**Product**

A folding agricultural spraying quadcopter drone. Farm-equipment dealers sell it to spray contractors and growers' co-operatives whose fields are too wet, steep or small for a tractor. One operator brings it in a pick-up.

**Work**

- Payload 20 kg: 20 L of liquid.
- Spray at least 7 L/min, shared between left and right within 10%.
- Droplet size adjustable in flight, independently of flow.
- At least 5 minutes of spraying flight on one battery.
- Peak thrust at least twice the take-off weight.
- Follows terrain, detects obstacles ahead and sends live video.

**Handling**

- Packed size at most 1,150 x 700 x 650 mm, with tank and battery aboard.
- At most 30 kg with battery and empty tank.
- One person opens and packs it, changes the battery and lifts out the tank, all without tools.
- It stands on its own gear throughout.
- Tank and battery stay in place under 3 g upward on rough roads.

**Environment**

- -5 to 45 °C, rain, dust, farm chemicals and hose rinsing.
- A hard landing may bend the landing gear, but not the frame.

**Must fit**

- Our existing battery: 51.8 V, 20 Ah, 500 A peak, 6.8 kg.
- Its body is 110 x 173 x 243 mm, with a lead at the top.
- Each 110 mm wide side has a panel sunk 2 mm, starting 31 mm above the base.

**Business**

- 3,000 a year.
- Factory cost near €3,600 without battery. Dealers should stock few different spares.
- Processes and suppliers are open.

---

**Twenty litres on four rotors**

I start with mass. My budget is 24.8 kg with battery and an empty tank, but a first tally of the parts comes nearer 27.4 kg. I size the lift on the heavier figure: 47.4 kg at take-off, or 116 N a rotor in hover.

The battery settles the rotor size. Blades of 490 mm on pivots 35 mm from the axis sweep 1,050 mm. I estimate 120 A for loaded hover, and atomisers and pump add 27 A. Using 80% of the battery gives 16 Ah / 147 A = 6.5 minutes. A 700 mm rotor would need 1.5 times the hover power at the same thrust, so 16 / 207 gives only 4.6 minutes. The large rotor stays.

Twice that weight needs 23.7 kgf a rotor. I plan for a peak of 29 kgf, 284 N. I estimate 4.6 N m at 2,450 rpm in hover and 11.6 N m at 3,750 rpm at the peak. A 9620 outrunner gives 6.5 N m rated and 14 N m peak, so it drives the propeller directly. Two 6001 bearings carry the shaft, and the upper one takes the thrust. Vanes in the bell cap draw cooling air through the windings.

**Two metres of aircraft in a pick-up**

Open, the rotor axes stand 1,058 mm apart lengthwise, so the blades span about 2.1 m that way and 2.3 m across. Folding the arms down fails: from hinge to lamp an arm is 658 mm long, and the front hinges are only 352 mm above the floor. Raising them would break the 650 mm height limit.

The arms therefore fold sideways about upright pins, through 125 degrees, and lie along the body. Front and rear arms must cross. Side by side, a sleeve radius plus a tube radius adds 47 mm on each flank: 610 + 94 = 704 mm, too wide. I set the rear arms 60 mm higher instead. This leaves 13 mm between a parked lock sleeve and the other arm's tube, and the side beams slope by 10.5 degrees.

The arm is a bought carbon tube, 40 mm outside and 36 mm inside. Where it leaves its metal root, peak thrust gives 284 N x 512 mm / 2,161 mm3 = 67 MPa. At the joint face the moment is 284 x 0.592 = 168 N m. A small latch would leave much of that moment to the hinge's 16 mm high knuckle and its 6 mm pin. A hand-turned sleeve bridges the joint instead, from an M48 x 1.5 thread on the socket to a close bore on the root's head. It slides 66 mm, then takes just over nine turns. That is slower than a lever, but it needs no tool.

**Carrying lift round a removable tank**

A central plate would block the tank's way out. Two box beams, 25 x 50 x 2.5 mm in 6061-T6, pass either side of it, and the tank's shoulders rest on them. A socket at each corner enters its beam with a tongue. Two 6 mm dowels, 38 mm apart, carry the moment: 284 x 434 / 38 = 3.2 kN each. They pass through both beam walls, so the whole box resists twist when the aircraft yaws. Cross members and plates of 7075-T6 tie left to right.

The tank is HDPE with 3 mm walls, rotationally moulded. At 3,000 a year and this cost aim, I prefer its cheap mould to a blow-moulding tool. A thumb screw through each beam stands in a blind socket welded into the tank's side, so no screw reaches the liquid. At 3 g, 21.6 kg of tank and liquid lift with 636 N, or 318 N a screw. That acts about 5 mm beyond the beam: 318 x 5 / 26.6 mm3 = 60 MPa.

The battery drops into a bent sheet cradle. A 1 mm stainless leaf snaps two prongs into the pack's sunk panel, and a finger tab frees it. At 3 g the pack pulls 200 N. The prongs' tips stand 8.5 mm out of line with the leaf, so they bend, with about 200 x 8.5 / 2.7 mm3 = 630 MPa, which hard-rolled 301 spring steel bears, as it yields near 965 MPa. The latch holds one side only, so the pack then leans on the cradle.

The skids are bent 22 x 1.5 mm tube in die-cast sockets. Each front leg bends forward into a toe, which meets the ground 311 mm ahead of the frame's middle. Without the toe that would be 251 mm, 9 mm too little to keep the aircraft off its nose when it is opened without its battery and tank. The tail floor plate is 8 mm thick, because the rear legs stand on narrow strips beside the battery, and the skids must yield first.

**Drops, and the heat of making them**

Pressure nozzles tie droplet size to flow. A spinning disc separates them, so one hangs under each rear arm. The pump gives 8 L/min. Bringing 4 L/min to the rim of a 100 mm disc at 16,000 rpm takes 0.067 kg/s x 0.05² x 1,676 = 0.28 N m. The motor is rated at 0.30 N m.

That motor is sealed against spray, so air alone cools it poorly. I pass the feed tube through an aluminium jacket round it, and estimate a rise of about 40 K at full flow. A 2.2 mm jet on each side evens the flow. It drops 0.15 bar at 1 L/min and so 2.4 bar at 4 L/min, which leaves 1.1 bar of the pump's 3.5 for hoses and valves.

The rear arm passes over the front one as it folds, so each atomiser's stem first swings up through 100 degrees on a friction clamp.

**Leads, making and putting together**

Two 5.5 mm power leads and a 3 mm signal lead pass each fold through a 17.5 mm bore. Copper bars of 3 x 16 mm distribute the current: 120 / 48 = 2.5 A/mm2 in hover. The front arms' plus and minus leads run together inside each beam to limit their field, and the compass stands on a 70 mm mast. Radars, camera, pump and flight electronics are bought sealed, and the power board that feeds them is lacquered.

At 12,000 a year, sockets start as an extrusion, and controller cases and lids are die-cast. Covers and tubs are moulded in ASA. Plates are laser-cut, which needs no tool. One socket and one root serve all four corners when turned over, and one beam serves both sides. That saves tooling and dealers' stock.

The frame is doweled first, and its screws are tightened afterwards. Tubs, gear and tank follow, then the arms and the top plates. The arms' leads are plugged in through the plates' windows before the covers close. Propellers and battery go on last. In service, the tank lifts out once the arms are open, its screws backed off, the cock shut and the suction hose pulled.

**Where it stands against the brief**

- Payload: met by design at 20 kg. I estimate about 23 L brimful, so 20 L fits.
- Spray rate: to be tested, as is the 10% sharing. The pump is rated at 8 L/min and 3.5 bar; at 7 L/min the jets drop 1.8 bar, which leaves 1.7 bar for hoses and valves.
- Droplets: disc speed is adjustable independently of flow; the size range is to be tested.
- Flight time: 6.5 minutes calculated, to be tested.
- Thrust: met on estimate, 116 / 47.4 = 2.4 times take-off weight. Peak current is near 470 A in all, close to the battery's 500 A, and about 110 A a motor. Twice the weight needs only about 443 x (23.7 / 29)^1.5 + 27 = 354 A. The motors are rated at 70 A, so it is for seconds only.
- Terrain, obstacles and video: two radars and a camera are fitted; performance is to be tested.
- Existing battery: fits, with 1.5 mm to spare in the cradle at each 110 mm wide side and 2 mm at the others.
- Packed size: met, at 1,010 x 610 mm and under 600 mm high with the battery's lead.
- Mass: not shown yet, at 24.8 kg budgeted or 27.4 kg tallied. The tally is under a tenth below the 30 kg limit, so a full parts list has to settle it.
- Handling without tools: met by design, with hand-turned sleeves and tank screws, swinging stems and a finger tab. One person's effort is to be tried. The folded arms cover the tank screws, so the arms must be opened first.
- Standing: met on calculation, in whatever order the arms are opened. The worst case has the battery out, both front arms open and both rear arms folded forward. The centre of gravity then lies about (5.2 x 484 + 6.4 x 343 + 9.0 x 26) / 20.6 = 240 mm ahead of the frame's middle, or 260 mm with the tank out too, and the toes stand at 311 mm. They add about 50 g.
- 3 g retention: screw and latch hold on calculation, the screw with 60 MPa against about 240 MPa for 303 steel. The tank's HDPE sockets and their welds are still to be worked out, and the whole is to be tested.
- Weather, heat and chemicals: to be tested.
- Hard landing: to be tested, above all at the 4 mm nose plate, which a landing on the toes loads with a lever of 110 mm. A leg yields at 276 MPa x 464 mm3 = 128 N m; the plate's strength must first be calculated against that, and the plate thickened if it gives sooner.
- Cost: not costed; prices for all parts must be set against €3,600. Shared parts, hand folds, the tank's process and laser-cut plates serve it.

Three margins are thin. The atomiser motor has 7% of torque in hand at full flow, before the drag of seal and air. If that drag proves more than 0.02 N m, it needs a stronger motor or a slower disc. The open rotor discs clear each other by only 8 mm in plan, though they are 60 mm apart in height; blade bending at peak thrust has to be checked against that. The frame is soft in twist: at a full yaw command I estimate 16 mm of movement at the rotors, and 2.3 kN at nose plate screws that grip with 2.6 kN. The softness comes from the open tank bay and stays an open point: its twisting frequency must be calculated against the flight control, and the beams or plates stiffened if it is too low. It needs testing first. I don't accept the thin grip, because a slip would loosen the frame in flight: the nose's floor plate and the electronics tray above it take the twist as a pair, so both are doweled to the sockets, at the cost of some reaming. Each plate has two 6 mm dowels in each socket, 32.5 mm apart where the screws are 54.5 mm apart. They carry at most 2.3 x 54.5 / 32.5 = 3.9 kN each. On the 3 mm tray that is 3,900 / (6 x 2.4) = 271 MPa, which 7075-T6 bears, with a yield near 500 MPa. All four sockets have the holes, so they stay one part; at the tail the holes are empty. There the screws' grip alone holds, and their load is yet to be compared with it; if it is thin too, dowels go in.

design.py (build123d, millimetres) builds the pieces and their assembly, and ends with product, the parts list, where each made piece names the folder of its shop programs. Its other words: bodies: what moves as one, the first standing still; joins: how the copies of a body hold; joints: a tree, each at 0 in the pose drawn; stops: copies that meet at the end of a range; cables: drawn only; order: each copy with the way it comes from, and how far; show: about six seconds of the product at work; limbs: a latch, tab or flap that bends as part of its piece; carries: the load of its use; yearly: how many are made in a year; spec: the ratings, loads, sizes and flows of such a product; drives: what moves each axis; tools: tool points with their payload; balances: it walks, flies, swims or balances. Part 1 of 4:

FILE: design.py
"""Folding spraying quadcopter with a 20 L tank and two atomisers, folded for transport. The nose points to -x."""

from collections import namedtuple
from functools import cache
from math import acos, atan2, cos, degrees, hypot, radians, sin, sqrt, tan

from build123d import *


# Frame. It is the same at nose and tail when turned half round about y at frame_z.
frame_z, frame_slope, arm_step = 382, 10.5, 60
front_z, rear_z = frame_z - arm_step / 2, frame_z + arm_step / 2
beam_w, beam_h, beam_wall, beam_y, beam_end = 25, 50, 2.5, 162.5, 122
beam_gap = 0.2  # the beam's milled ends stand off the sockets, which the dowels alone set
plate_t, floor_t = 3, 4
tail_floor_t = 8  # the rear legs stand on its strips beside the battery; in a hard landing the skids yield before it
member_t, member_web, member_web_y, member_gate, member_screw_z = 8, 4, 136, (143, 16), 20.5  # the gate lets the trunk leads into the beam
trunk_y, trunk_split, trunk_d, arm_lead_d, bus_lead_d = 157, 10.5, 6.5, 5.5, 3  # the trunk leads part round the arm's leads
trunk_weave = 7.5  # at each end of a beam, one trunk lead runs between the dowels, so far off their middles
gate_seal_t, gate_seal_grip, gate_seal_holes = 4, 0.6, [(156.5, -8.8, 7), (156.5, 11.3, 7), (156.5, 3.5, 2.8)]
corner_seal, notch_draft = (10, 5, 122.6), 1
wing_seal, wing_seal_h, wing_seal_y = (10, 40), {-1: 12, 1: 6}, 143.7  # they carry the inner rim seals on over the plates, under the covers' wings
cover_wall, seal_t, draft_angle = 2.5, 1, 0.6

# Folds. Along an arm, x runs out from the joint face and y toward the side that it folds to.
pin_x, pin_y, pin_offset, pin_d, pin_length = 152, 187, 16, 6, 26
open_heading, folded_heading = 52, 3
fold_angle = 180 - open_heading - folded_heading
arm_length, tube_d, tube_bore = 592, 40, 36
lock_thread, lock_pitch, stub_length, lead_bore = 48, 1.5, 18, 17.5
lock_allowance = 0.1  # each half of the greased thread is cut so much off its basic size; the sleeve's coat takes 0.06 of the 0.2
knuckle_r, knuckle_fillet, knuckle_room, knuckle_h, knuckle_play, relief_angle = 6, 5.5, 10.5, 16, 0.1, 64
socket_h, socket_back, socket_wing, socket_cheek = 50, 32, 40, 24.4
socket_bolts, socket_bolt_d = [(-25, -34), (-25, 20.5)], 6  # at the tail, their grip on the plates holds the frame against twisting
# At the nose dowels carry the twist, up to 3.9 kN each. Each pair of holes is reamed in one set-up, and the two nose plates are reamed together.
socket_dowels, plate_dowel_length = [(-25, -24.5), (-25, 8)], 12
tongue_t, tongue_end, tongue_root_h, tongue_tip_h, tongue_bolts = 10, 68, 22, 10, (102, 88)
# The dowels carry the arm's moment, 3.2 kN each at full thrust. They pass through both walls of the beam, so that the whole box takes the frame's twist in a turn.
# In beam and tongue each pair of holes is reamed in one set-up of the mill, within 0.01 of its pitch.
tongue_dowels, dowel_d, dowel_length = (114, 76), 6, 26  # flush with the beam's flank on the tank's side
bonded_fit = 0.03  # a hole for a pin or tube that goes in with retaining compound
root_head_d, root_head, root_length, root_bore, root_pins = 46, 20, 80, 30, (28, 37, 46)
root_pin_hole = 3.2  # in the tube, where the adhesive fills it round the pin
sleeve_length, sleeve_d, sleeve_rib_d, sleeve_ribs, sleeve_shoulder, sleeve_at = 71, 52, 53.7, 18, 34, 66
sleeve_thread, sleeve_relief, sleeve_rib_end, sleeve_neck_d, sleeve_groove, sleeve_groove_d = 21, 2.5, 53, 49, (56, 62), 45
sleeve_travel, sleeve_turn = sleeve_at + sleeve_shoulder - root_head, 360 * (sleeve_shoulder - root_head) / lock_pitch
root_ring, ring_groove, ring_groove_d = (tube_d, 2), (63.5, 66.15), 43.5  # the O-ring in the sleeve's nose grips the tube, locked or parked
hose_d, hose_clip_w, hose_clips, hose_eye = 8, 10, {-1: (178, 474), 1: (178, 435)}, (14.5, -27)
stow_x, stow_w, stow_t, stow_screws, stow_seats = 42, 16, 4.5, (-5, -36), (4.3, 3)
stow_grip, stow_lip, stow_pad, stow_root, stow_flex = 27, 23.2, (-1.5, 2.5), (5.5, 13), 6

# Pods, from the rotor's axis at the tube's centre; x runs outward.
clamp_length, clamp_d, clamp_top, keel_z, keel_ends, keel_w, foot_w = 96, 46, 24, -33, (-42, 30), 14, 30
pinch_z, pinch_x, clamp_slots, clamp_vents, lens_screw_x = -26.5, (-35, -6, 23), (-25, 22), (-10, 8), 36
foot_notches, foot_notch_w, foot_notch_y, foot_end, foot_corner = (-13, 17), 5, 12.5, -26, 3
case_ends, case_w, case_corner, case_skirt, case_floor, case_top, case_wall = (-87, 45), 66, 10, 18, 27, 42, 2
case_screws = [(x, y) for x in (-42, 24) for y in (-18, 18)]
lid_screws = [(x, y) for x in (-81, -68, 31) for y in (-28, 28)]
motor_screws = [(x, y) for x in (-17.5, 17.5) for y in (-28, 28)]  # through case and lid into the motor's base
controller_lug_t, controller_screws = 3, [(x, y) for x in (-55, 5) for y in (-27, 27)]
lid_top, hump_top, hump_ends, hump_w, hump_rib = 46, 56, (-86, -53), 46, (-72, 6, 8)  # a rib on each flank: place, diameter and height
lead_slot = (-6, 36, 16)  # middle, length and width
base_d, base_foot_d, base_top, base_vents, base_vent_r = 98, 80, 53, 20, 42
column_d, column_top, bearing_z = 38, 78.5, (54, 69)
bearing_bore, bearing_d, bearing_w, bearing_ring = 12, 28, 8, 17.1  # 6001, sealed
bearing_seat, bearing_slide = bearing_d - 0.01, bearing_d + 0.02  # M7 above and G7 below; the shaft is ground to j5
bearing_spring, bearing_float = (27.6, 23, 0.3, 1.4), 0.3  # wave washer: diameter, bore, sheet and working height
stator_d, stator_z, stator_h, stator_teeth, magnets, winding_r = 96, 57, 20, 36, 42, 29  # 9620
phase_r, phase_angles, phase_d, phase_pin, phase_hole = 32, (163, 180, 197), 7, (5, 9), 7.5  # the stator's pins plug into the controller
grommet_d, small_grommet_d, pump_lead, pump_lead_d = 12, 8, (-186, 52), 5
bell_d, bell_z, bell_seam, bell_top, bell_floor, yoke_bore = 104, 55, 82, 87, 81, 101
bell_press = 0.08  # the cap's spigot in the magnet ring; heat tightens it, and at -20 C it keeps 0.03
fan_vanes, fan_vane_t, fan_top, yoke_groove_z = 12, 5, 85, 58
fan_reach, fan_corners, fan_window = 46.5, (6, 3.5), (25, 55.5)  # a window is the bite of a disc cutter: its diameter, and its distance from the axis
shaft_head_d, shaft_head_h, shaft_short, end_washer_t = 18, 2, 0.3, 2
hub_seat_top, hub_post_top, hub_bridge_top, hub_top = 95, 109.8, 114.8, 118.8
blade_pivot, hub_boss_d, hub_waist, hub_screws = 35, 34, 25, [(x, y) for x in (-7, 7) for y in (-12, 12)]
blade_root_t, blade_bush_d, blade_toe_in, blade_washer_t = 12, 10, 2.7, 1
bush_head, bush_spigot, blade_spring = (13, 2), 2.5, (16, 10.2, 0.2, 0.8)
# Blade sections: radius from the pivot, leading edge, trailing edge, pitch, thickness.
blade_rows = [(34, 15, -15, 0, 9), (55, 17, -19, 9, 8.5), (85, 22, -30, 16, 8), (120, 27, -42, 18, 8), (150, 28, -46, 17, 7.5), (190, 25, -40, 14, 6.5),
              (250, 21, -31, 11, 5), (330, 17, -24, 9, 4), (410, 14, -18, 8, 3), (465, 11, -13, 7, 2.2), (490, 7, -10, 6, 1.4)]
lens_d, lens_h, lens_skirt, lens_tab = 45, 18, 17, -35

# Atomisers, from the stem's axis at the tube's centre.
stem_at, stem_d, stem_bore, stem_ends, stem_bolt_z = arm_length - 106, 20, 17, (-170, -28), -38
stem_band_d, stem_step = 22, -85
stem_swing, collar_d, collar_flange, collar_ear, nose_y = 100, 43, 2, 28, 6.8  # the stem swings up on two collars to pass over the front arm
# The motor's lead leaves the tube half way through the swing of its entry in the housing, so that it is as long with the stem up as down.
stem_lead_x, stem_lead_d, stem_lead_r, stem_lead_exit = -67, 5, 22.5, 60
stem_clamp_w, stem_clamp_d, stem_boss_d, stem_boss_end, stem_ledge = 32, 48, 27, -50, 5
stem_lug, stem_lug_y, stem_slit, stem_screw_x, stem_lug_screws = 33, (-10, 7.15), 3, 28, (-9, 9)
stem_spring, stem_springs, stem_spring_h = (8, 4.2, 0.4), 11, 5.5  # a stack of disc springs, 6.6 free, that its lock nut draws down to 150 N
neck_d, neck_top, neck_ribs, can_d, can_top, can_bottom, can_wall = 36, -153, 8, 58, -172, -240, 2.5
can_base_t, feed_r, feed_d, feed_wall, feed_top, jet_length, jet_bore = 10, 21.5, 6, 0.5, -152, 12, 2.2
spinner_d, spinner_h, spinner_shaft, spinner_screw_r, shaft_seal = 35, 48, 6, 12.5, (16, 7)
spinner_core, jacket_d, jacket_h = (17, 10, 38), 51, 40  # the rotor's diameter and ends, and the base's jacket round the motor
can_screw_z, can_ring, can_groove, can_groove_d = -236.5, (50, 1.5), (-233.5, -231.5), 50.5
disc_d, disc_top, disc_bottom, disc_vanes = 100, -242, -250, 12

# Hood and nose tub. The rim slopes with the frame, and dips at the beak.
nose_rear, nose_rim_z, beak = -133, 388.4, [(-322, 353.3), (-344, 322), (-375, 318)]
nose_plan = [(-349, 57), (-322, 95), (-266, 144), (-190, 147)]
hood_tip, hood_wing = (-346.8, 55.6), [(-146, 183), (-128, 183)]  # the tip stands back, to meet the leaning tub where the rim dips
hood_ys = [0, 18, 40, 62, 79, 95, 113, 145, 192]
hood_rows = [(-120, [501, 499, 494, 497, 499, 484, 462, 434, 408]), (-153, [489, 487, 482, 484, 486, 471, 449, 424, 399]),
             (-200, [470, 469, 465, 467, 468, 456, 435, 402, 376]), (-260, [435, 435, 434, 433, 431, 424, 408, 378, 348]),
             (-316, [389, 389, 388, 386, 381, 373, 362, 342, 314]), (-356, [348, 348, 348, 347, 344, 338, 329, 310, 288])]
hood_screws = [(-326, 57, 40), (-256, 130, 50), (-158, 133, 40), (-182, 106, 60)]  # x, y and the height of the standoff below
chin = [(-360, 264), (-251, 286), (-211, 304), (-120, 324)]
chin_step, camera_back, camera_top, camera_w, camera_screws = -238, -318, 304, 100, [(-331, -22), (-331, 22)]
meter_x, meter_screws, branch_y = -270, (-14, 14), 84
chin_leads, chin_drains, tail_drain, drain_d = [(-50, -14), (-50, 14)], [(-322, -66), (-322, 66)], (265.2, 0), 4
pump_x, pump_z, pump_screws = -190, 268, [(x, y) for x in (-212, -160) for y in (-35, 35)]

# Deck and tail tub.
tail_front, tail_rim = 131, [(110, 442), (200, 451), (340, 451)]
tail_plan, tail_tongue = [(260, 141), (315, 84)], [(35, 0), (27, 6)]  # the tongue rises from the rim: half widths and heights
deck_wing = [(tail_front, 172), (150, 172), (196, 141)]
deck_top, deck_fall, deck_crown_y, deck_side_fall, deck_edge = 481, 4.2, 100, 19, 5
deck_screws = [(146, 135, 20), (238, 100, 20), (287, 64, 20)]  # x, y and the height of the standoff below
tail_keel, tail_panel = [(270, 376.5), (271, 388), (296, 393), (318, 436)], (0.8, 434)  # the panel under the tongue: how far it stands out, and its foot
battery_size, battery_x, battery_z, battery_play, bay_rim = (110, 173, 243), 187.5, 257, 2, 465
cradle_t, cradle_ends, cradle_flange, cradle_screws = 2, (132.5, 197), 112, [(x, y) for x in (148, 182) for y in (-104, 104)]
cradle_lip_w, cradle_lip_h, battery_pad, battery_pad_y = 120, 15, (3.5, 14, 20), 66
battery_panels, battery_panel_depth = [(78, 94), (172, 70)], 2  # sunk in each side of the pack: middle and height
latch_t, latch_r, latch_ear, latch_gap, latch_lift = 1, 4, 7, 3, 1  # it hangs latch_gap off the cradle's right wall, and ends latch_lift over the pack's ledge
latch_prong_w, latch_slit, latch_lean, latch_toe, latch_preload, latch_flex = 8, 1.5, 16, 5, 3, 4  # free, it hangs latch_preload degrees further in
latch_tab, latch_tab_z, latch_tab_lean, latch_tab_corner = (24, 18), 22, 40, 3  # the finger tab's width and length
plug_at, plug_size, socket_top, deck_boss = (227, -125), (30, 20), 472, (222, -104, 36)
post_x, post_d, socket_screw_x = 10, 10, 20  # the socket's terminal posts and its flange's screws

# Tank.
tank_wall, tank_edge, tank_head_edge, tank_top, tank_rear, tank_half_w = 3, 9, 14, 533, 125, 172
tank_eave, tank_crown_y, tank_waist_y, tank_waist_z, tank_foot_y, tank_bottom = 458, 90, 148, 254, 95, 121
tank_front = [(-88, tank_bottom), (-125, 384), (-141, tank_eave), (-141, 500), (-112, tank_top)]
tank_grips = [(-1, 503, 50, 112, 98), (1, 508, 55, 102, 88)]  # end, floor, half width, and how far out its back stands at the floor and above
tank_groove_top = 362
# A thumb screw through the middle of each beam ends in a blind socket of the tank.
thumb_d, thumb_pitch, thumb_length, thumb_head, thumb_knurl, thumb_washer = 8, 1.25, 35, (30, 6), 86, (16, 8.4, 0.5)
beam_bush_d, beam_bush_flange, beam_bush_bore, beam_bush_thread = 12, (18, 1), 8.5, 16
tank_socket_d, tank_socket_flange, tank_socket_bore, tank_socket_depth, tank_socket_z = 22, (28, 1), 16, 10, frame_z + 1.5
neck_at, neck_lean, neck_thread, neck_pitch, neck_h, neck_mouth = (5, 79, 537), 10, 105, 4, 26, 96
neck_bore, neck_root_d, neck_flange, neck_thread_z = 90, 99.8, (106, 2), (13, 20)
cap_rim, cap_relief_d, cap_relief, cap_slot, cap_eye = 4, 105.4, 6, (20, 6, 9), (64, 12)
cap_d, cap_t, cap_lobes, cap_lobe, cap_lobe_z, vent_d, gasket_t, gasket_squeeze = 110, 4, 8, 1.5, 15, 6, 2, 0.2
spout_x, spout_thread, spout_pitch, spout_end, spout_bore, spout_mouth = -20, 36, 2, 105, 21, 25
outlet_d, outlet_h, outlet_floor, outlet_port, port_pitch = 44, 22, 8, 13.16, 1.337  # G1/4
cock_d, cock_lever, cock_turn = 14, 30, 90

# Landing gear.
skid_d, skid_wall, skid_y, skid_lean, leg_rake = 22, 1.5, 176, 10, 21.5
skid_bend = 49  # the tightest that the tube bears
# The second corner is only where the toe's lines would meet: its bend ends on the ground at x = -311, ahead of the centre of gravity however the arms are opened.
skid_corners = [(-273.9, 135), (-500, 11), (-139, 11), (-53, 98), (105, 98), (192, 11), (375, 11)]
leg_socket_d, leg_socket_length, leg_flange_t, leg_ear, leg_end, leg_bolt = 28, 70, 6, 24, 12, 45
leg_seat = 22.22  # reamed 7/8 inch, for a bonded leg
leg_rim, leg_play = 1.6, 0.4  # the flange's rim holds the tub up, round a land that stands in the tub's window
cross_d, cross_wall, cross_seat = 15.88, 1.5, 16  # drawn 5/8 inch tube
cross_z, tee_length, tee_reach, tee_floor, tee_screw = 183, 44, 33, 15, 25
saddle_y, saddle_t, saddle_foot, radar_lean, radar_back = 26, 10, -24, 15, 21

# Electronics
board_size, board_corner, board_t, board_drop, board_holes = (42, 90), 3, 1.6, 20, [(x, y) for x in (-15, 15) for y in (-38, 38)]
board_x, board_window = -262, (44, 64)
board_sockets = {"camera": (-15, -22), "front radar": (-15, -7.5), "terrain radar": (-15, 7.5), "flow meter": (-15, 22), "left arm": (-5, -22), "link": (-5, -7.5), "right arm": (-5, 22),
                 "feed": (4, -21), "module": (14, -21), "computer": (15, 0), "pump": (14, 21)}
tray_units = {"Flight computer": (-208, 0, 46, 72, 20), "Radio": (-184, 72, 48, 48, 20), "Power module": (-184, -72, 30, 52, 15)}
mast_x, mast_h, mast_screws, receiver_size = -174, 70, (-6, 6), (44, 44, 14)  # the mast keeps the compass away from the heavy leads
bus_hub = (266, -62, 28, 20, 10)
bar_x, bar_pitch, bar_w, bar_t, bar_end, bar_knee, bar_drop, bar_screw_y = 274, 20, 16, 3, 84, -90, 20, 78
arm_plug, arm_plug_y, plug_pin_d = (36, 18, 15), {1: 22, -1: 58}, 6  # the rear arms plug in above the bars, and the trunks below
trunk_plug, trunk_plug_at, trunk_plug_ear, trunk_plug_foot = (26, 20, 33), (-240, 76), 14, 4.5

# Worked out from the sizes above.
X, Y, Z = Vector(1, 0, 0), Vector(0, 1, 0), Vector(0, 0, 1)
slope = tan(radians(frame_slope))
beam_outer = beam_y + beam_w / 2
blade_z = hub_post_top - blade_washer_t - blade_root_t / 2
nose_floor, tail_floor = front_z - socket_h / 2 - floor_t, rear_z - socket_h / 2 - tail_floor_t
nose_shelf, tail_shelf = front_z + socket_h / 2 + plate_t, rear_z + socket_h / 2 + plate_t
thumb_reach = thumb_length - thumb_washer[2] - beam_bush_flange[1] - beam_w
bay_y, bay_x = battery_size[1] / 2 + battery_play, battery_x + battery_size[0] / 2 + battery_play
leg_tilt = degrees(atan2(hypot(tan(radians(leg_rake)), tan(radians(skid_lean))), 1))
sides = (-1, 1)
arms = [(-1, -1), (-1, 1), (1, -1), (1, 1)]  # end (-1 is the nose) and side (-1 is the left)


# ---------------------------------------------------------------- sketches and features

Drilled = namedtuple("Drilled", "at along d depth tap tap_depth sink ream", defaults=(0, 0, 0, 0))
coarse_pitch = {3: 0.5, 4: 0.7, 5: 0.8, 6: 1.0}
clearance = {3: 3.4, 4: 4.5, 5: 5.5, 6: 6.6}


def tapped(at, along, size, depth):
    """A tapped hole, drilled three pitches deeper than its thread."""
    return Drilled(at, along, round(size - coarse_pitch[size], 1), depth + 3 * coarse_pitch[size] + 0.3 * size, size, depth)


def polar(r, angle):
    return r * cos(radians(angle)), r * sin(radians(angle))


def ring_of(count, r, start=0):
    return [polar(r, start + 360 * k / count) for k in range(count)]


def both_sides(corners):
    """Half an outline at +y, followed by its mirror image."""
    return [*corners, *((c[0], -c[1], *c[2:]) for c in reversed(corners))]


def turning(corners):
    return 1 if sum(a[0] * b[1] - b[0] * a[1] for a, b in zip(corners, [*corners[1:], corners[0]])) > 0 else -1


def shrunk(corners, by):
    """An outline with its sides moved inward, all by one size or each by its own."""
    by = by if isinstance(by, list) else [by] * len(corners)
    lines = []
    for a, b, gap in zip(corners, [*corners[1:], corners[0]], by):
        n = Vector(a[1] - b[1], b[0] - a[0]).normalized() * turning(corners)
        lines.append((n.X, n.Y, n.X * a[0] + n.Y * a[1] + gap))
    return [((p[2] * q[1] - q[2] * p[1]) / (p[0] * q[1] - q[0] * p[1]), (p[0] * q[2] - q[0] * p[2]) / (p[0] * q[1] - q[0] * p[1])) for p, q in zip([lines[-1], *lines], lines)]


def outline(corners, plane=Plane.XY):
    """A polygon; a corner with a third number is rounded to that radius."""
    with BuildSketch(plane) as sketch:
        Polygon(*[c[:2] for c in corners[::turning(corners)]], align=None)
        for c in corners:
            if len(c) > 2 and c[2]:
                fillet(sketch.vertices().sort_by_distance((c[0], c[1], 0))[0], c[2])
    return sketch.sketch


def oblong(w, h, r, plane=Plane.XY):
    return outline([(x * w / 2, y * h / 2, r) for x, y in ((-1, -1), (1, -1), (1, 1), (-1, 1))], plane)


def slot(length, width, plane):
    with BuildSketch(plane) as sketch:
        SlotOverall(length, width)
    return sketch.sketch


def level(z, x=0, y=0):
    return Plane((x, y, z), x_dir=X, z_dir=Z)


def half_section(corners):
    """Radius and height of a round piece, for a revolve about z."""
    return outline(corners, Plane.XZ)


def rod(at, along, d, length, end_d=None):
    plane = Plane(Vector(at), z_dir=Vector(along))
    return Solid.make_cone(d / 2, end_d / 2, length, plane) if end_d else Solid.make_cylinder(d / 2, length, plane)


def block(xs, ys, zs):
    return Solid.make_box(abs(xs[1] - xs[0]), abs(ys[1] - ys[0]), abs(zs[1] - zs[0]), level(min(zs), min(xs), min(ys)))


def across(corners, half=250):
    """A side outline (x, z) drawn out to both sides."""
    return Solid.extrude(outline(corners, Plane.XZ.offset(half)).face(), Y * 2 * half)


def drafted(sketch, height, angle=draft_angle, way=Z):
    """A sketch drawn out along way; it narrows as it goes."""
    face = sketch.face()
    solid = Solid.extrude(face, way * height)
    walls = [f for f in solid.faces() if abs(f.normal_at().dot(way)) < 0.01]
    return solid.draft(walls, Plane(face.center(), z_dir=way), angle)


def faceted(rings):
    """A solid with flat facets through outlines that lie one above the other."""
    quads = [[a[k - 1], a[k], b[k], b[k - 1]] for a, b in zip(rings, rings[1:]) for k in range(len(a))]
    return Solid(Shell([Face(Wire.make_polygon(corners)) for corners in (rings[0], rings[-1], *quads)])).fix()


def drill(holes):
    """Cuts drilled, reamed, tapped and countersunk holes from the part being built."""
    tools = []
    for h in holes:
        point = h.d / 2 / tan(radians(59))
        mouth = (h.tap or h.ream or h.d) / 2
        side = [(h.sink / 2, 0), (mouth, h.sink / 2 - mouth)] if h.sink else [(mouth, 0)]
        side += [(mouth, h.tap_depth), (h.d / 2, h.tap_depth), (h.d / 2, h.depth - point)] if h.tap else [(mouth, h.depth - point)]
        side += [(h.d / 2, h.depth - point)] if h.ream else []
        section = Face(Wire.make_polygon([(r, 0, z) for r, z in [(0, 0), *side, (0, h.depth)]]))
        tools.append(Solid.revolve(section, 360, Axis.Z).moved(Plane(Vector(h.at), z_dir=Vector(h.along)).location))
    add(tools, mode=Mode.SUBTRACT)


def drilled(blank, holes):
    with BuildPart() as piece:
        add(blank)
        drill(holes)
    return piece.part


def plan_of(s, t):
    """Where a point of an open arm lies in plan, at the right rear corner."""
    c, n = cos(radians(open_heading)), sin(radians(open_heading))
    return pin_x + s * c - (t - pin_offset) * n, pin_y + s * n + (t - pin_offset) * c


def arm_of(x, y):
    """The same, from the plan to the arm."""
    c, n = cos(radians(open_heading)), sin(radians(open_heading))
    return (x - pin_x) * c + (y - pin_y) * n, (y - pin_y) * c - (x - pin_x) * n + pin_offset


def facing(at, up, x_dir=None):
    return Plane(Vector(at), x_dir=x_dir and Vector(x_dir), z_dir=Vector(up)).location


# ---------------------------------------------------------------- folds and arms

socket_face = -stub_length - 0.3
socket_side = plan_of(socket_face, socket_cheek)[1]
tongue_outer = beam_outer - beam_wall
tongue_inner = tongue_outer - tongue_t
socket_throat = (-socket_back, (tongue_inner - plan_of(-socket_back, 0)[1]) / cos(radians(open_heading)))
tongue_wedge = [(beam_end, tongue_root_h / 2), (tongue_end, tongue_tip_h / 2)]


def socket_profile():
    """Section of the extrusion: the post that becomes the stub, the bolting bar, and the tongue that enters the beam."""
    tongue = [(beam_end, socket_side), (beam_end, tongue_outer), (tongue_end, tongue_outer), (tongue_end, tongue_inner)]
    return [(knuckle_r + 1, -socket_cheek), (knuckle_r + 1, socket_cheek), (socket_face, socket_cheek), *(arm_of(*c) for c in tongue),
            socket_throat, (-socket_back, -socket_wing), (socket_face, -socket_wing), (socket_face, -socket_cheek)]


def knuckle_waste(way):
    """What is cut off a hinge half in plan, so that it can fold: way is -1 for the socket and 1 for the root."""
    reach = (lock_thread / 2 - pin_offset) / cos(radians(relief_angle))
    dy, dx = polar(reach, relief_angle)
    with BuildSketch() as waste:
        add(outline([(0, -30), (0, pin_offset), (way * dx, pin_offset + dy), (way * dx, 30), (-way * 12, 30), (-way * 12, -30)]))
        with Locations((0, pin_offset)):
            Circle(knuckle_r, mode=Mode.SUBTRACT)
        fillet([v for v in waste.vertices() if hypot(v.X, v.Y - pin_offset) < knuckle_r + 0.1], knuckle_fillet)
    return waste.sketch


tongue_inward = Vector(*arm_of(0, -1)) - Vector(*arm_of(0, 0))


def tongue_holes():
    return [*(tapped((*arm_of(x, tongue_outer), 0), tongue_inward, 6, tongue_t + 2) for x in tongue_bolts),
            *(Drilled((*arm_of(x, tongue_outer), 0), tongue_inward, dowel_d - 0.2, tongue_t + 4, ream=dowel_d + bonded_fit) for x in tongue_dowels)]


def socket_holes():
    """The hinge pin's hole has a wider lead from either side, where it opens on the thread."""
    return [*(Drilled((0, pin_offset, side * socket_h / 2), -Z * side, pin_d + 0.5, (socket_h - pin_length) / 2 + 2) for side in sides),
            Drilled((0, pin_offset, socket_h / 2), -Z, pin_d - 0.2, socket_h, ream=pin_d + bonded_fit),
            *(tapped((s, t, side * socket_h / 2), -Z * side, socket_bolt_d, 12) for s, t in socket_bolts for side in sides),
            *(Drilled((s, t, side * socket_h / 2), -Z * side, dowel_d - 0.2, 12, ream=dowel_d + bonded_fit) for s, t in socket_dowels for side in sides),
            *(Drilled((*arm_of(beam_end + member_t / 2, socket_side), side * member_screw_z), tongue_inward, clearance[4], socket_side - tongue_inner + 2) for side in sides)]


def make_arm_socket():
    with BuildPart() as socket:
        extrude(outline(socket_profile()), amount=socket_h / 2, both=True)
        add(block((-stub_length, 10), (-socket_cheek - 1, socket_cheek), (-30, 30)), mode=Mode.SUBTRACT)
        add(rod((-stub_length, 0, 0), X, lock_thread, stub_length + knuckle_r))
        add(rod((10, 0, 0), -X, lead_bore, socket_back + 12), mode=Mode.SUBTRACT)
        extrude(knuckle_waste(-1), amount=socket_h, both=True, mode=Mode.SUBTRACT)
        add(block((-knuckle_room, 10), (0, 30), (-knuckle_h / 2 - knuckle_play, knuckle_h / 2 + knuckle_play)), mode=Mode.SUBTRACT)
        flank = Plane((*arm_of(0, socket_side + 1), 0), x_dir=(*polar(1, -open_heading), 0), z_dir=(*polar(1, -open_heading - 90), 0))
        for side in sides:
            (x0, h0), (x1, h1) = tongue_wedge
            waste = [(x0, side * h0, knuckle_fillet), (x1 - 1, side * (h1 - (h0 - h1) / (x0 - x1))), (x1 - 1, side * socket_h), (x0, side * socket_h)]
            extrude(outline(waste, flank), amount=socket_side - tongue_inner + 2, mode=Mode.SUBTRACT)
        drill(socket_holes() + tongue_holes())
    return socket.part


def root_holes():
    return [Drilled((0, pin_offset, knuckle_h / 2), -Z, pin_d - 0.2, knuckle_h + 4, ream=pin_d + 0.03),
            *(Drilled((s, side * tube_bore / 2, 0), -Y * side, 3, 6) for s in root_pins for side in sides)]


root_outside = [(root_head_d / 2, -knuckle_r), (root_head_d / 2, root_head - 0.5), (root_head_d / 2 - 0.5, root_head), (tube_bore / 2 - 0.05, root_head), (tube_bore / 2 - 0.05, root_length - 1), (tube_bore / 2 - 1.05, root_length)]
root_inside = [(root_bore / 2, root_length), (root_bore / 2, root_head + 2), (lead_bore / 2, root_head - 4), (lead_bore / 2, -knuckle_r)]


def make_arm_root():
    with BuildPart() as root:
        revolve(outline([(s, r) for r, s in root_outside + root_inside]), Axis.X)
        extrude(knuckle_waste(1), amount=socket_h, both=True, mode=Mode.SUBTRACT)
        for side in sides:
            add(rod((0, pin_offset, side * knuckle_h / 2), Z * side, 2 * knuckle_room, root_head_d / 2), mode=Mode.SUBTRACT)
        drill(root_holes())
    return root.part


def lead_exit(side):
    """The way in which the atomiser's lead may leave an arm."""
    return Vector(0, *polar(1, side * stem_lead_exit - 90))


def make_arm_tube(rear=False):
    """A rear tube has two holes underneath: the atomiser's lead takes the outer one, and a blind grommet shuts the other."""
    with BuildPart() as tube:
        add(rod((root_head, 0, 0), X, tube_d, arm_length + clamp_length / 2 - root_head))
        add(rod((0, 0, 0), X, tube_bore, arm_length + clamp_length), mode=Mode.SUBTRACT)
        for s, d in [*((s, root_pin_hole) for s in root_pins), (arm_length + lens_screw_x, clearance[3])]:
            add(rod((s, -tube_d, 0), Y, d, 2 * tube_d), mode=Mode.SUBTRACT)
        extrude(slot(*lead_slot[1:], level(0, arm_length + lead_slot[0])), amount=tube_d, mode=Mode.SUBTRACT)
        if rear:
            add([rod((arm_length + stem_lead_x, 0, 0), lead_exit(side), small_grommet_d, tube_d) for side in sides], mode=Mode.SUBTRACT)
    return tube.part


sleeve_bore_d, sleeve_room_d, sleeve_relief_d = tube_d + 0.4, root_head_d + 0.15, lock_thread + 0.3
sleeve_nose = [(sleeve_neck_d / 2 - 1.5, sleeve_length), (sleeve_neck_d / 2 - 1.5, sleeve_length - 3), (sleeve_neck_d / 2, sleeve_length - 4), (sleeve_neck_d / 2, sleeve_rib_end),
               (sleeve_rib_d / 2 + 1, sleeve_rib_end - 2)]
sleeve_seat = [(sleeve_room_d / 2, sleeve_thread + sleeve_relief), (sleeve_room_d / 2, sleeve_shoulder), (sleeve_bore_d / 2 + 0.5, sleeve_shoulder), (sleeve_bore_d / 2, sleeve_shoulder + 0.5),
               (sleeve_bore_d / 2, sleeve_length)]


def sleeve_profile():
    """Section of the ribbed extrusion."""
    with BuildSketch() as profile:
        with PolarLocations(sleeve_d / 2, sleeve_ribs):
            Rectangle(4, 3.4)
        Circle(sleeve_rib_d / 2, mode=Mode.INTERSECT)
        Circle(sleeve_d / 2)
        Circle(sleeve_bore_d / 2 - 0.7, mode=Mode.SUBTRACT)
    return profile.sketch


def groove_section(d, to_d, places):
    return half_section(list(zip((d / 2, to_d / 2, to_d / 2, d / 2), sorted(places * 2))))


def make_lock_sleeve():
    """Its thread on the socket and its close bore on the root's head carry the arm's moment across the fold."""
    with BuildPart() as sleeve:
        extrude(sleeve_profile(), amount=sleeve_length)
        revolve(half_section([*sleeve_nose, (sleeve_nose[-1][0], sleeve_length)]), Axis.Z, mode=Mode.SUBTRACT)
        revolve(half_section([(0, 0), (lock_thread / 2 + 0.3, 0), (lock_thread / 2, 0.3), (lock_thread / 2, sleeve_thread + sleeve_relief), *sleeve_seat, (0, sleeve_length)]), Axis.Z, mode=Mode.SUBTRACT)
        for groove in ((sleeve_groove_d, sleeve_d, sleeve_groove), (tube_d, ring_groove_d, ring_groove), (tube_d, sleeve_relief_d, (sleeve_thread, sleeve_thread + sleeve_relief))):
            revolve(groove_section(*groove), Axis.Z, mode=Mode.SUBTRACT)
    return sleeve.part


clip_lug_w, clip_screw_y = 5, -27


def hose_clip_blank():
    with BuildSketch() as profile:
        Circle(tube_d / 2 + 2)
        add(outline([(-clip_lug_w, 0), (-clip_lug_w, clip_screw_y - 3, 1), (hose_eye[0], clip_screw_y - 3), (hose_eye[0], clip_screw_y + 2.6), (4, clip_screw_y + 2.6, 1), (4, 0)]))
        with Locations(hose_eye):
            Circle(hose_d / 2 + 2)
            Circle(hose_d / 2 + 0.2, mode=Mode.SUBTRACT)
        Circle(tube_d / 2, mode=Mode.SUBTRACT)
        Rectangle(1.5, 40, align=(Align.CENTER, Align.MAX), mode=Mode.SUBTRACT)
    return drafted(profile.sketch, hose_clip_w)


def hose_clip_holes():
    at = (-clip_lug_w, clip_screw_y, hose_clip_w / 2)
    return [Drilled(at, X, 3, clip_lug_w + 0.5), Drilled(at, X, 2.3, 14.5)]


def make_hose_clip():
    return drilled(hose_clip_blank(), hose_clip_holes())


stow_reach = pin_y + pin_offset / cos(radians(folded_heading)) + (pin_x - stow_x) * tan(radians(folded_heading)) - beam_outer


def stowage_clip_blank():
    """Its back lies on x = 0. The fingers reach past the sleeve's middle, and flare to let it in; it stops on a pad between them."""
    lip, set_back = stow_reach + sqrt(stow_grip ** 2 - stow_lip ** 2), stow_reach - stow_grip - stow_seats[0] - 0.2
    with BuildSketch() as recess:
        with Locations((stow_reach - set_back, 0)):
            Circle(stow_grip)
        add(outline([(stow_seats[0], stow_screws[0] - 3.3), (stow_reach, stow_screws[0] - 3.3), (stow_reach, stow_pad[0]), (stow_seats[0], stow_pad[0])]))
        pad = stow_reach - sleeve_rib_d / 2 - stow_w / 2 * tan(radians(folded_heading))
        add(outline([(0, stow_pad[0]), (pad, stow_pad[0]), (pad, stow_pad[1]), (0, stow_pad[1])]), mode=Mode.SUBTRACT)
        add(outline(both_sides([(0, 40), (stow_reach - 5, 40)])), mode=Mode.INTERSECT)
    with BuildSketch() as profile:
        with Locations((stow_reach - set_back / 2, 0)):
            SlotCenterToCenter(set_back, 2 * (stow_grip + stow_t))
        add(outline([(0, stow_screws[1] - 6), (stow_seats[1], stow_screws[1] - 6), (stow_seats[1], 3), (0, 3)]))
        for side in sides:
            add(outline([(lip + x, side * (stow_lip + y), r) for x, y, r in ((-4, 0, 0), (0, 0, 0), (10, 4.5, 1), (9, 7.5, 1), (-4, 5.5, 0))]))
        with Locations((stow_reach, 0)):
            Circle(stow_grip, mode=Mode.SUBTRACT)
        add([recess.sketch, outline(both_sides([(lip - 1, stow_lip), (lip, stow_lip), (lip + 20, stow_lip + 9)]))], mode=Mode.SUBTRACT)
    return drafted(profile.sketch, stow_w)


def stowage_clip_holes():
    return [Drilled((x, y, stow_w / 2), -X, 3.2, x + 1.5) for x, y in zip(stow_seats, stow_screws)]


def make_stowage_clip():
    return drilled(stowage_clip_blank(), stowage_clip_holes())


# ---------------------------------------------------------------- pods


def pod_clamp_profile():
    """Section of the extrusion, in y and z: saddle, ring, keel and feet."""
    with BuildSketch() as profile:
        Circle(clamp_d / 2)
        add(outline([(-clamp_d / 2, 0), (clamp_d / 2, 0), (clamp_d / 2, clamp_top, 1), (-clamp_d / 2, clamp_top, 1)]))
        half = [(keel_w / 2, 0), (keel_w / 2, keel_z + 2.5), (foot_w / 2, keel_z + 2.5, 0.8), (foot_w / 2, keel_z, 0.8)]
        add(outline(half + [(-c[0], *c[1:]) for c in reversed(half)]))
        Circle(tube_d / 2, mode=Mode.SUBTRACT)
    return profile.sketch


def pod_clamp_holes():
    return [*(tapped((x, y, clamp_top), -Z, 4, 8) for x, y in case_screws),
            *(Drilled((x, -keel_w / 2, pinch_z), Y, clearance[4], keel_w / 2 + 0.5) for x in pinch_x),
            *(tapped((x, 0, pinch_z), Y, 4, keel_w / 2 + 1.5) for x in pinch_x),
            *(Drilled((x, side * clamp_d / 2, 0), -Y * side, 3, 6) for x in clamp_vents for side in sides),
            *(tapped((lens_screw_x, side * clamp_d / 2, 0), -Y * side, 3, 5) for side in sides)]


clamp_slot_size, keel_cut, clamp_slit = (15, 5), -22.5, 3


def make_pod_clamp():
    with BuildPart() as clamp:
        extrude(Plane.YZ * pod_clamp_profile(), amount=clamp_length / 2, both=True)
        add(block((-clamp_length, clamp_length), (-clamp_slit / 2, clamp_slit / 2), (keel_z - 1, 0)), mode=Mode.SUBTRACT)
        for ends in ((-clamp_length, keel_ends[0]), (keel_ends[1], clamp_length)):
            add(block(ends, (-foot_w, foot_w), (keel_z - 1, keel_cut)), mode=Mode.SUBTRACT)
        for x in clamp_slots:
            extrude(slot(*clamp_slot_size, Plane((x, 0, 0), x_dir=Z, z_dir=Y)), amount=clamp_d, both=True, mode=Mode.SUBTRACT)
        extrude(slot(*lead_slot[1:], level(0, lead_slot[0])), amount=clamp_d, mode=Mode.SUBTRACT)
        for side in sides:
            for x in foot_notches:
                extrude(slot(foot_w / 2 + foot_notch_w, foot_notch_w, Plane((x, side * (foot_notch_y + foot_w / 4), keel_z), x_dir=Y, z_dir=Z)), amount=3, mode=Mode.SUBTRACT)
            waste = [(-clamp_length, side * keel_w / 2), (foot_end, side * keel_w / 2, foot_corner), (foot_end, side * foot_w), (-clamp_length, side * foot_w)]
            extrude(outline(waste, level(keel_z)), amount=3, mode=Mode.SUBTRACT)
        drill(pod_clamp_holes())
    return clamp.part


case_plan = both_sides([(case_ends[0], case_w / 2, 4), (case_ends[1] - case_corner, case_w / 2, 4), (case_ends[1], case_w / 2 - case_corner, 4)])


def case_room():
    with BuildSketch(level(case_top)) as room:
        add(outline([(*c, 2.5) for c in shrunk(case_plan, case_wall)]))
        with Locations(*lid_screws, *motor_screws):
            Circle(4.6, mode=Mode.SUBTRACT)
        for x, y in lid_screws[:2]:
            add(outline([(x, y * 0.84), (x - 9, y * 0.84), (x - 9, y * 1.3), (x + 4.6, y * 1.3), (x + 4.6, y)]), mode=Mode.SUBTRACT)
        for x, y in lid_screws[-2:]:
            add(outline([(x, y), (x + 3, y * 0.9), (x + 8, y * 1.08), (x, y * 1.3)]), mode=Mode.SUBTRACT)
    return drafted(room.sketch, case_top - case_floor, 2, -Z)


def case_lead_slot():
    return drafted(slot(lead_slot[1] + 0.4, lead_slot[2] + 0.4, level(case_floor, lead_slot[0])), case_floor - clamp_top, 3, -Z)


def case_pins():
    """The cores of the motor screws' holes."""
    return [rod((x, y, case_top), -Z, clearance[4] + 0.6, case_top - case_skirt, clearance[4]) for x, y in motor_screws]


def controller_case_blank():
    with BuildPart() as case:
        add(drafted(outline(case_plan, level(case_top)), case_top - case_skirt, 1.2, -Z))
        add(case_room(), mode=Mode.SUBTRACT)
        add(drafted(oblong(300, clamp_d + 2, 0, level(case_skirt)), clamp_top - case_skirt, 5), mode=Mode.SUBTRACT)
        add([case_lead_slot(), *case_pins()], mode=Mode.SUBTRACT)
    return case.part


def controller_case_holes():
    return [*(Drilled((x, y, case_floor), -Z, clearance[4], 6, sink=9.1) for x, y in case_screws),
            *(tapped((x, y, case_top), -Z, 3, 9.5) for x, y in lid_screws),
            *(tapped((x, y, case_floor), -Z, 3, case_floor - case_skirt + 1.5) for x, y in controller_screws)]


def make_controller_case():
    return drilled(controller_case_blank(), controller_case_holes())


def hump(inset):
    (x0, x1), y = hump_ends, hump_w / 2
    return faceted([[(x, side * (y - inset - lean), z) for x, side in ((x0 + inset + lean, -1), (end - inset, -1), (end - inset, 1), (x0 + inset + lean, 1))]
                    for z, end, lean in ((case_top, x1 + 6, 0), (hump_top - inset, x1 - 12, 1))])


def controller_lid_blank():
    """The ring in the middle centres the motor's base, and stands just short of the lower bearing."""
    ring_top = bearing_z[0] - bearing_float
    with BuildPart() as lid:
        add(drafted(outline(case_plan, level(case_top)), lid_top - case_top, 2))
        add([hump(0), *(rod((hump_rib[0], side * (hump_w / 2 - 1), lid_top), Z, *hump_rib[1:], hump_rib[1] - 1.5) for side in sides)])
        add(hump(2.5), mode=Mode.SUBTRACT)
        revolve(half_section([(bearing_d / 2 - 2.6, lid_top), (bearing_d / 2 - 0.1, lid_top), (bearing_d / 2 - 0.35, ring_top), (bearing_d / 2 - 2.1, ring_top)]), Axis.Z)
    return lid.part


phase_pins, controller_top = [polar(phase_r, angle) for angle in phase_angles], case_top - 3


def controller_lid_holes():
    return [*(Drilled((x, y, lid_top), -Z, clearance[3], 7, sink=6.9) for x, y in lid_screws),
            *(Drilled((x, y, lid_top), -Z, clearance[4], 7) for x, y in motor_screws),
            *(Drilled((x, y, lid_top), -Z, phase_hole, 8) for x, y in phase_pins)]


def make_controller_lid():
    return drilled(controller_lid_blank(), controller_lid_holes())


def make_controller():
    with BuildPart() as controller:
        extrude(oblong(108, 44, 3, level(case_floor, -20)), amount=controller_top - case_floor)
        add([rod((x, y, controller_top), -Z, phase_pin[0], phase_pin[1] + 0.5) for x, y in phase_pins], mode=Mode.SUBTRACT)
        for x in (-76, -66):
            add(rod((x + 2, -17, case_top + 1), Y, 10, 34))  # capacitors
        for x, y in controller_screws:
            extrude(oblong(9, 14, 2, level(case_floor, x, y * 0.85)), amount=controller_lug_t)
            add(rod((x, y, case_floor), Z, clearance[3], controller_lug_t), mode=Mode.SUBTRACT)
    return controller.part


base_outside = [(base_foot_d / 2, lid_top), (base_d / 2, base_top - 1), (base_d / 2, base_top), (column_d / 2 + 2, base_top), (column_d / 2 + 2, stator_z),
                (column_d / 2, stator_z), (column_d / 2, column_top - 0.5), (column_d / 2 - 0.5, column_top)]

base_inside = [(bearing_d / 2 - 2, column_top), (bearing_d / 2 - 2, bearing_z[1] + bearing_w), (bearing_seat / 2, bearing_z[1] + bearing_w), (bearing_seat / 2, bearing_z[1] + 0.5),
               (bearing_slide / 2, bearing_z[1]), (bearing_slide / 2, lid_top + 0.5), (bearing_d / 2 + 0.5, lid_top)]


def motor_base_holes():
    return [*(Drilled((x, y, base_top), -Z, 7, 11) for x, y in ring_of(base_vents, base_vent_r)),
            *(tapped((x, y, lid_top), Z, 4, 8.5) for x, y in motor_screws), *(Drilled((x, y, base_top), -Z, phase_hole, 11) for x, y in phase_pins)]


def make_motor_base():
    with BuildPart() as base:
        revolve(half_section(base_outside + base_inside), Axis.Z)
        drill(motor_base_holes())
    return base.part


def make_stator():
    with BuildPart() as stator:
        with BuildSketch(level(stator_z)):
            Circle(stator_d / 2)
            with PolarLocations(stator_d / 2, stator_teeth, 180 / stator_teeth):
                Rectangle(6, 2, mode=Mode.SUBTRACT)
            with PolarLocations(25, 6):
                Circle(4, mode=Mode.SUBTRACT)
            Circle(column_d / 2, mode=Mode.SUBTRACT)
        extrude(amount=stator_h)
        revolve(half_section([(winding_r, stator_z - 2.8, 2), (44.5, stator_z - 2.8, 2), (44.5, stator_z + stator_h + 2.8, 2), (winding_r, stator_z + stator_h + 2.8, 2)]), Axis.Z)  # windings
        for x, y in phase_pins:
            add([rod((x, y, controller_top), Z, phase_d, stator_z - controller_top), rod((x, y, controller_top), -Z, *phase_pin)])
    return stator.part


def make_magnet_ring():
    with BuildPart() as ring:
        revolve(half_section([(yoke_bore / 2, bell_z), (bell_d / 2 - 0.6, bell_z), (bell_d / 2, bell_z + 0.6), (bell_d / 2, bell_seam - 0.3), (bell_d / 2 - 0.3, bell_seam),
                              (yoke_bore / 2 + 0.5, bell_seam), (yoke_bore / 2, bell_seam - 0.5)]), Axis.Z)
        revolve(groove_section(bell_d - 0.6, bell_d, (yoke_groove_z, yoke_groove_z + 0.8)), Axis.Z, mode=Mode.SUBTRACT)
        with BuildSketch(level(stator_z)):
            with PolarLocations(stator_d / 2 + 0.5, magnets):
                Rectangle(2.3, 6, align=(Align.MIN, Align.CENTER))
        extrude(amount=stator_h)
    return ring.part


bell_lip = stator_z + stator_h + 0.5
spigot_r = (yoke_bore + bell_press) / 2
bell_outside = [(spigot_r - 0.3, bell_lip), (spigot_r, bell_lip + 0.3), (spigot_r, bell_seam, 0.4), (bell_d / 2, bell_seam), (bell_d / 2, bell_top - 1.2), (bell_d / 2 - 1.2, bell_top)]
bell_inside = [(bearing_bore / 2 - 0.015, bell_top), (bearing_bore / 2 - 0.015, bell_floor), (stator_d / 2, bell_floor), (stator_d / 2, bell_lip)]


def bell_cap_holes():
    return [tapped((x, y, bell_top), -Z, 4, 7.5) for x, y in hub_screws]


def fan_pocket():
    """The room between two vanes, along x; it stops short of the spigot."""
    apex = fan_vane_t / 2 / sin(radians(180 / fan_vanes))
    half = (fan_reach - apex) * tan(radians(180 / fan_vanes))
    return outline([(fan_reach, half, fan_corners[1]), (apex, 0, fan_corners[0]), (fan_reach, -half, fan_corners[1])], level(bell_floor))


def make_bell_cap():
    """Its vanes draw air up through the base and the windings, and throw it out of the windows above the spigot.
    The spigot is whole all round, and is pressed into the magnet ring with retaining compound: 1170 mm2 carry the peak torque at 0.24 MPa."""
    with BuildPart() as cap:
        revolve(half_section(bell_outside + bell_inside), Axis.Z)
        pocket = Solid.extrude(fan_pocket().face(), Z * (fan_top - bell_floor))
        for room in (pocket, rod((fan_window[1], 0, bell_seam), Z, fan_window[0], fan_top - bell_seam)):
            with PolarLocations(0, fan_vanes):
                add(room, mode=Mode.SUBTRACT)
        drill(bell_cap_holes())
    return cap.part


shaft_end = bearing_z[0] + shaft_short  # inside the lower bearing, so that the end screw clamps rings, spacers and bell cap against the shaft's head
shaft_outside = [(bearing_bore / 2 - 0.5, shaft_end), (bearing_bore / 2, shaft_end + 0.5), (bearing_bore / 2, bell_top), (shaft_head_d / 2, bell_top),
                 (shaft_head_d / 2, bell_top + shaft_head_h)]
shaft_hole = tapped((0, 0, shaft_end), Z, 5, 12)


def make_motor_shaft():
    with BuildPart() as shaft:
        revolve(half_section([(0, shaft_end), *shaft_outside, (0, bell_top + shaft_head_h)]), Axis.Z)
        drill([shaft_hole])
    return shaft.part


def make_ring(d, bore, length):
    """Spacers, bushes, washers, gaskets and the rings of bearings."""
    with BuildPart() as ring:
        with BuildSketch():
            Circle(d / 2)
            Circle(bore / 2, mode=Mode.SUBTRACT)
        extrude(amount=length)
    return ring.part


def make_grommet(d, bore, length):
    """Its flange lies on z = 0, and its sleeve goes down into the hole; without a bore it is a blind one."""
    with BuildPart() as grommet:
        revolve(half_section([(bore / 2, -length), (d / 2 - 0.5, -length), (d / 2, 0.5 - length), (d / 2, 0), (d / 2 + 1.5, 0), (d / 2 + 1.5, 1, 0.5), (bore / 2, 1, bore and 0.5)]), Axis.Z)
    return grommet.part


spacer_size = (bearing_d - 0.2, bearing_d - 4, bearing_z[1] - bearing_z[0] - bearing_w - bearing_spring[3])
bush_foot, bush_top = bell_top + 0.2, hub_post_top + bush_spigot
bush_outside = [(bush_head[0] / 2, bush_foot), (bush_head[0] / 2, bush_foot + bush_head[1]), (blade_bush_d / 2 + 0.015, bush_foot + bush_head[1]), (blade_bush_d / 2 + 0.015, hub_seat_top - 0.5),
                (blade_bush_d / 2 - 0.025, hub_seat_top), (blade_bush_d / 2 - 0.025, bush_top - 0.4), (blade_bush_d / 2 - 0.425, bush_top)]
bush_hole, bush_well_d = tapped((0, 0, bush_top), -Z, 6, 11.5), bush_head[0] + 0.5


def make_bearing_spacer():
    return make_ring(*spacer_size)


def make_blade_bush():
    """The blade's pivot: pressed through the seat from below and spigoted into the bridge, so that the bolt carries no shear."""
    with BuildPart() as bush:
        revolve(half_section([(0, bush_foot), *bush_outside, (0, bush_top)]), Axis.Z)
        drill([bush_hole])
    return bush.part


def make_wave_washer(d, bore, t, height):
    """Three waves, at its working height."""
    wave = (height - t) / 2
    rims = [Edge.make_spline([(*polar(r, a), wave + wave * cos(radians(3 * a))) for a in range(0, 360, 10)], periodic=True) for r in (bore / 2, d / 2)]
    with BuildPart() as washer:
        extrude(Face.make_surface_from_curves(*rims), amount=t, dir=Z)
    return washer.part


def hub_profile(z):
    with BuildSketch(level(z)) as profile:
        Rectangle(hub_waist, 2 * blade_pivot)
        with Locations((0, -blade_pivot), (0, blade_pivot)):
            Circle(hub_boss_d / 2)
        fillet([v for v in profile.vertices() if abs(abs(v.X) - hub_waist / 2) < 0.01], 8)
    return profile.sketch


def hub_posts():
    return [oblong(hub_waist - 2, 12, 2, level(hub_seat_top, y=side * hub_screws[-1][1])) for side in sides]


def make_hub_seat():
    with BuildPart() as seat:
        extrude(hub_profile(bell_top), amount=hub_seat_top - bell_top)
        for post in hub_posts():
            extrude(post, amount=hub_post_top - hub_seat_top)
        add(rod((0, 0, bell_top), Z, shaft_head_d + 0.1, shaft_head_h + 0.3), mode=Mode.SUBTRACT)
        add([rod((0, side * blade_pivot, bell_top), Z, bush_well_d, bush_foot + bush_head[1] - bell_top) for side in sides], mode=Mode.SUBTRACT)
        drill([Drilled((x, y, hub_post_top), -Z, clearance[4], 25) for x, y in hub_screws] + [Drilled((0, side * blade_pivot, hub_seat_top), -Z, blade_bush_d, 12) for side in sides])
    return seat.part


bolt_boss_d, bolt_boss_nose, bolt_chamfer, bolt_well_d, bolt_well, hub_screw_well_d, hub_screw_well = 22, 5, 2, 12, 4, 8, 3.5


def bolt_bosses():
    """Each runs out in a nose toward the bridge's end."""
    return [slot(bolt_boss_d + bolt_boss_nose, bolt_boss_d, Plane((0, side * (blade_pivot + bolt_boss_nose / 2), hub_bridge_top), x_dir=Y, z_dir=Z)) for side in sides]


def make_hub_bridge():
    with BuildPart() as bridge:
        extrude(hub_profile(hub_post_top), amount=hub_bridge_top - hub_post_top)
        for boss in bolt_bosses():
            extrude(boss, amount=hub_top - hub_bridge_top)
        chamfer(bridge.edges().group_by(Axis.Z)[-1], bolt_chamfer)
        for side in sides:
            add([rod((0, side * blade_pivot, hub_top), -Z, bolt_well_d, bolt_well), rod((0, side * blade_pivot, hub_post_top), Z, blade_bush_d, bush_spigot)], mode=Mode.SUBTRACT)
        for x, y in hub_screws:
            add(rod((x, y, hub_bridge_top), -Z, hub_screw_well_d, hub_screw_well), mode=Mode.SUBTRACT)
        drill([Drilled((x, y, hub_bridge_top), -Z, clearance[4], 8) for x, y in hub_screws] + [Drilled((0, side * blade_pivot, hub_top), -Z, clearance[6], 12) for side in sides])
    return bridge.part


def blade_section(x, lead, trail, pitch, thick, hand):
    """A cambered aerofoil; toward the root it fills out to an oval."""
    full, rise = max(0.0, 1 - (x - blade_rows[0][0]) / 60), tan(radians(pitch))
    faces = []
    for side in sides:
        points = []
        for k in (0, 0.04, 0.15, 0.33, 0.55, 0.8, 1):
            half = thick * ((1 - full) * 1.3 * sqrt(k) * (1 - k) + full * sqrt(k * (1 - k))) + 0.2
            y = lead + (trail - lead) * k
            points.append(Vector(x, hand * y, y * rise + (1 - full) * thick * k * (1 - k) + side * half))
        faces.append(points)
    lower, upper = faces
    steps = list(range(len(upper)))
    return Wire([Edge.make_spline(upper, parameters=steps), Edge.make_line(upper[-1], lower[-1]), Edge.make_spline(lower[::-1], parameters=steps), Edge.make_line(lower[0], upper[0])])


def make_blade(hand):
    """It points along x from its pivot; hand 1 turns anticlockwise seen from above."""
    with BuildPart() as blade:
        add(Solid.make_loft([blade_section(*row, hand) for row in blade_rows]))
        with BuildSketch():
            Circle(hub_boss_d / 2 - 0.5)
            add(outline(both_sides([(0, hub_boss_d / 2 - 0.5), (40, hub_boss_d / 2 - 0.5, 3), (46, 6, 6)])))
            Circle(blade_bush_d / 2, mode=Mode.SUBTRACT)
        extrude(amount=blade_root_t / 2, both=True)
        add([rod((30, side * hub_boss_d / 2, 0), -Y * side, 5, 4) for side in sides], mode=Mode.SUBTRACT)  # balancing holes
    return blade.part


lens_bore, lamp_z = 30, 6


def lens_blank():
    """Its flange lies on the tube's end at z = 0, its skirt goes into the tube, and its tab hangs toward -y."""
    with BuildPart() as lens:
        revolve(half_section([(lens_bore / 2 + 0.5, -lens_skirt), (tube_bore / 2 - 0.3, -lens_skirt), (tube_bore / 2 - 0.1, 0), (lens_d / 2, 0), (lens_d / 2 - 0.1, 3), (tube_bore / 2, 3),
                              (tube_bore / 2 - 0.3, lens_h - 1, 4), (9.5, lens_h - 0.5), (9, lens_h), (7.5, lens_h), (7, lens_h - 0.6), (0, lens_h - 0.6), (0, lens_h - 2.8), (lens_bore / 2 - 1.2, lens_h - 3.4, 1.5), (lens_bore / 2 - 1, lamp_z + 3), (lens_bore / 2, lamp_z + 3)]), Axis.Z)
        fin = faceted([[(tube_bore / 2 - 1.5, -w, z), (r, -w, z), (r, w, z), (tube_bore / 2 - 1.5, w, z)] for z, r, w in ((2, lens_d / 2 - 0.3, 1.8), (lens_h - 8, lens_d / 2 - 0.6, 1.6), (lens_h - 4, tube_bore / 2 + 0.5, 1.5))])
        with PolarLocations(0, 14):
            add(fin)
        add(drafted(outline([(-10, -19), (-8, lens_tab, 3), (8, lens_tab, 3), (10, -19)]), 12, 2))
        add(drafted(outline([(-7, -23), (-5.8, lens_tab + 2.5, 1), (5.8, lens_tab + 2.5, 1), (7, -23)]), 9.5, 2), mode=Mode.SUBTRACT)
    return lens.part


def lens_holes():
    return [Drilled((side * tube_bore / 2, 0, lens_screw_x - clamp_length / 2), -X * side, 3.2, 5) for side in sides]


def make_lamp_lens():
    return drilled(lens_blank(), lens_holes())


def make_lamp():
    with BuildPart() as lamp:
        add(rod((0, 0, lamp_z), Z, lens_bore - 0.4, 3))
        with Locations(*[(x, y, lamp_z + 4) for x, y in ring_of(3, 7)]):
            Box(5, 5, 2)
    return lamp.part


# ---------------------------------------------------------------- atomisers


collar_taper, collar_play = 0.3, 0.1  # the clamp's cored bore and the collars have the same draft


def stem_clamp_blank():
    """The tube runs along z, the stem hangs toward -y, and the slit lugs stand toward x; their noses run between the collars' ears."""
    half = stem_clamp_w / 2
    with BuildSketch() as profile:
        Circle(stem_clamp_d / 2)
        add(outline([(0, stem_lug_y[0]), (stem_lug, stem_lug_y[0], 1), (stem_lug, stem_lug_y[1], 1), (0, stem_lug_y[1])]))
        Circle(tube_d / 2, mode=Mode.SUBTRACT)
        Rectangle(40, stem_slit, align=(Align.MIN, Align.CENTER), mode=Mode.SUBTRACT)
    ledge = oblong(stem_boss_d + 3, stem_ledge, 1, level(0, 0, stem_boss_end + stem_ledge / 2))
    with BuildPart() as clamp:
        for side in sides:
            add([drafted(profile.sketch, half, 1, Z * side), drafted(ledge, half + collar_flange, 1, Z * side)])
            add([block((stem_clamp_d / 2 + 0.5, stem_lug - 2), (k * 2.5, k * nose_y), (side * half, side * (half + collar_flange))) for k in sides])
        r = stem_boss_d / 2
        boss = both_sides([(r - 0.4, r - 4), (r - 4, r), (4 - r, r), (0.4 - r, r - 4)])
        boss = [(r, 0), *boss[:4], (-r, 0), *boss[4:]]
        add(faceted([[(x * flare, y, z * flare) for x, z in boss] for y, flare in ((-15, 1.17), (stem_bolt_z + 5, 1), (stem_boss_end + 1, 1))]))
        for side in sides:
            add(rod((0, 0, 0), Z * side, collar_d - collar_taper, half, collar_d), mode=Mode.SUBTRACT)
        add(stem_core(), mode=Mode.SUBTRACT)
        add(strap_window(), mode=Mode.SUBTRACT)
    return clamp.part


def stem_core():
    return Solid.revolve(outline([(0, stem_boss_end), (stem_d / 2 - 0.6, stem_boss_end), (stem_d / 2 - 1, stem_ends[1]), (0, stem_ends[1])]).face(), 360, Axis.Y)


def strap_window():
    return drafted(oblong(46, 15, 1, Plane((0, 30, 0), x_dir=X, z_dir=Y)), 18, 2, -Y)


def stem_clamp_holes():
    seat = stem_d - 0.5
    return [*(Drilled((stem_screw_x, stem_lug_y[1], z), -Y, clearance[4], stem_lug_y[1] - stem_lug_y[0] + 2) for z in stem_lug_screws),
            Drilled((0, stem_boss_end, 0), Y, seat, stem_ends[1] - stem_boss_end + 0.3 * seat, ream=stem_d + bonded_fit), Drilled((0, stem_bolt_z, stem_boss_d / 2), -Z, clearance[4], stem_boss_d + 3)]


def make_stem_clamp():
    return drilled(stem_clamp_blank(), stem_clamp_holes())


def make_stem_spring():
    d, bore, t = stem_spring
    step = stem_spring_h / stem_springs
    with BuildPart() as stack:
        add(make_ring(d, bore, stem_spring_h))
        for k in range(stem_springs + 1):
            mouth, contact = (d / 2, bore / 2 + 0.3) if k % 2 else (bore / 2, d / 2 - 0.3)
            revolve(half_section([(mouth, (k - 1) * step + t), (contact, k * step), (mouth, (k + 1) * step - t)]), Axis.Z, mode=Mode.SUBTRACT)
    return stack.part


def make_stem_collar():
    """Bonded to the tube, it is half of the clamp's bearing. Its flange lies under z = 0, and x halves the swing."""
    length, bore = stem_clamp_w / 2 - collar_play, tube_d + 0.1
    with BuildPart() as collar:
        revolve(half_section([(bore / 2 + 0.17, -collar_flange), (stem_clamp_d / 2, -collar_flange), (stem_clamp_d / 2, 0), (collar_d / 2, 0), ((collar_d - collar_taper) / 2, length), (bore / 2, length)]), Axis.Z)
        for side in sides:
            ear = [(stem_clamp_d / 2 - 2.5, side * nose_y), (collar_ear, side * nose_y, 0.5), (collar_ear - 3, side * (nose_y + 7), 1), (stem_clamp_d / 2 - 5.5, side * (nose_y + 7))]
            extrude(outline(ear, Plane.XY.rotated((0, 0, side * stem_swing / 2))), amount=-collar_flange)
    return collar.part


neck_screw_z = neck_top - 9
stem_lower = [(stem_d / 2 - 0.3, stem_ends[0]), (stem_d / 2, stem_ends[0] + 0.3), (stem_d / 2, stem_step - 1), (stem_band_d / 2, stem_step)]
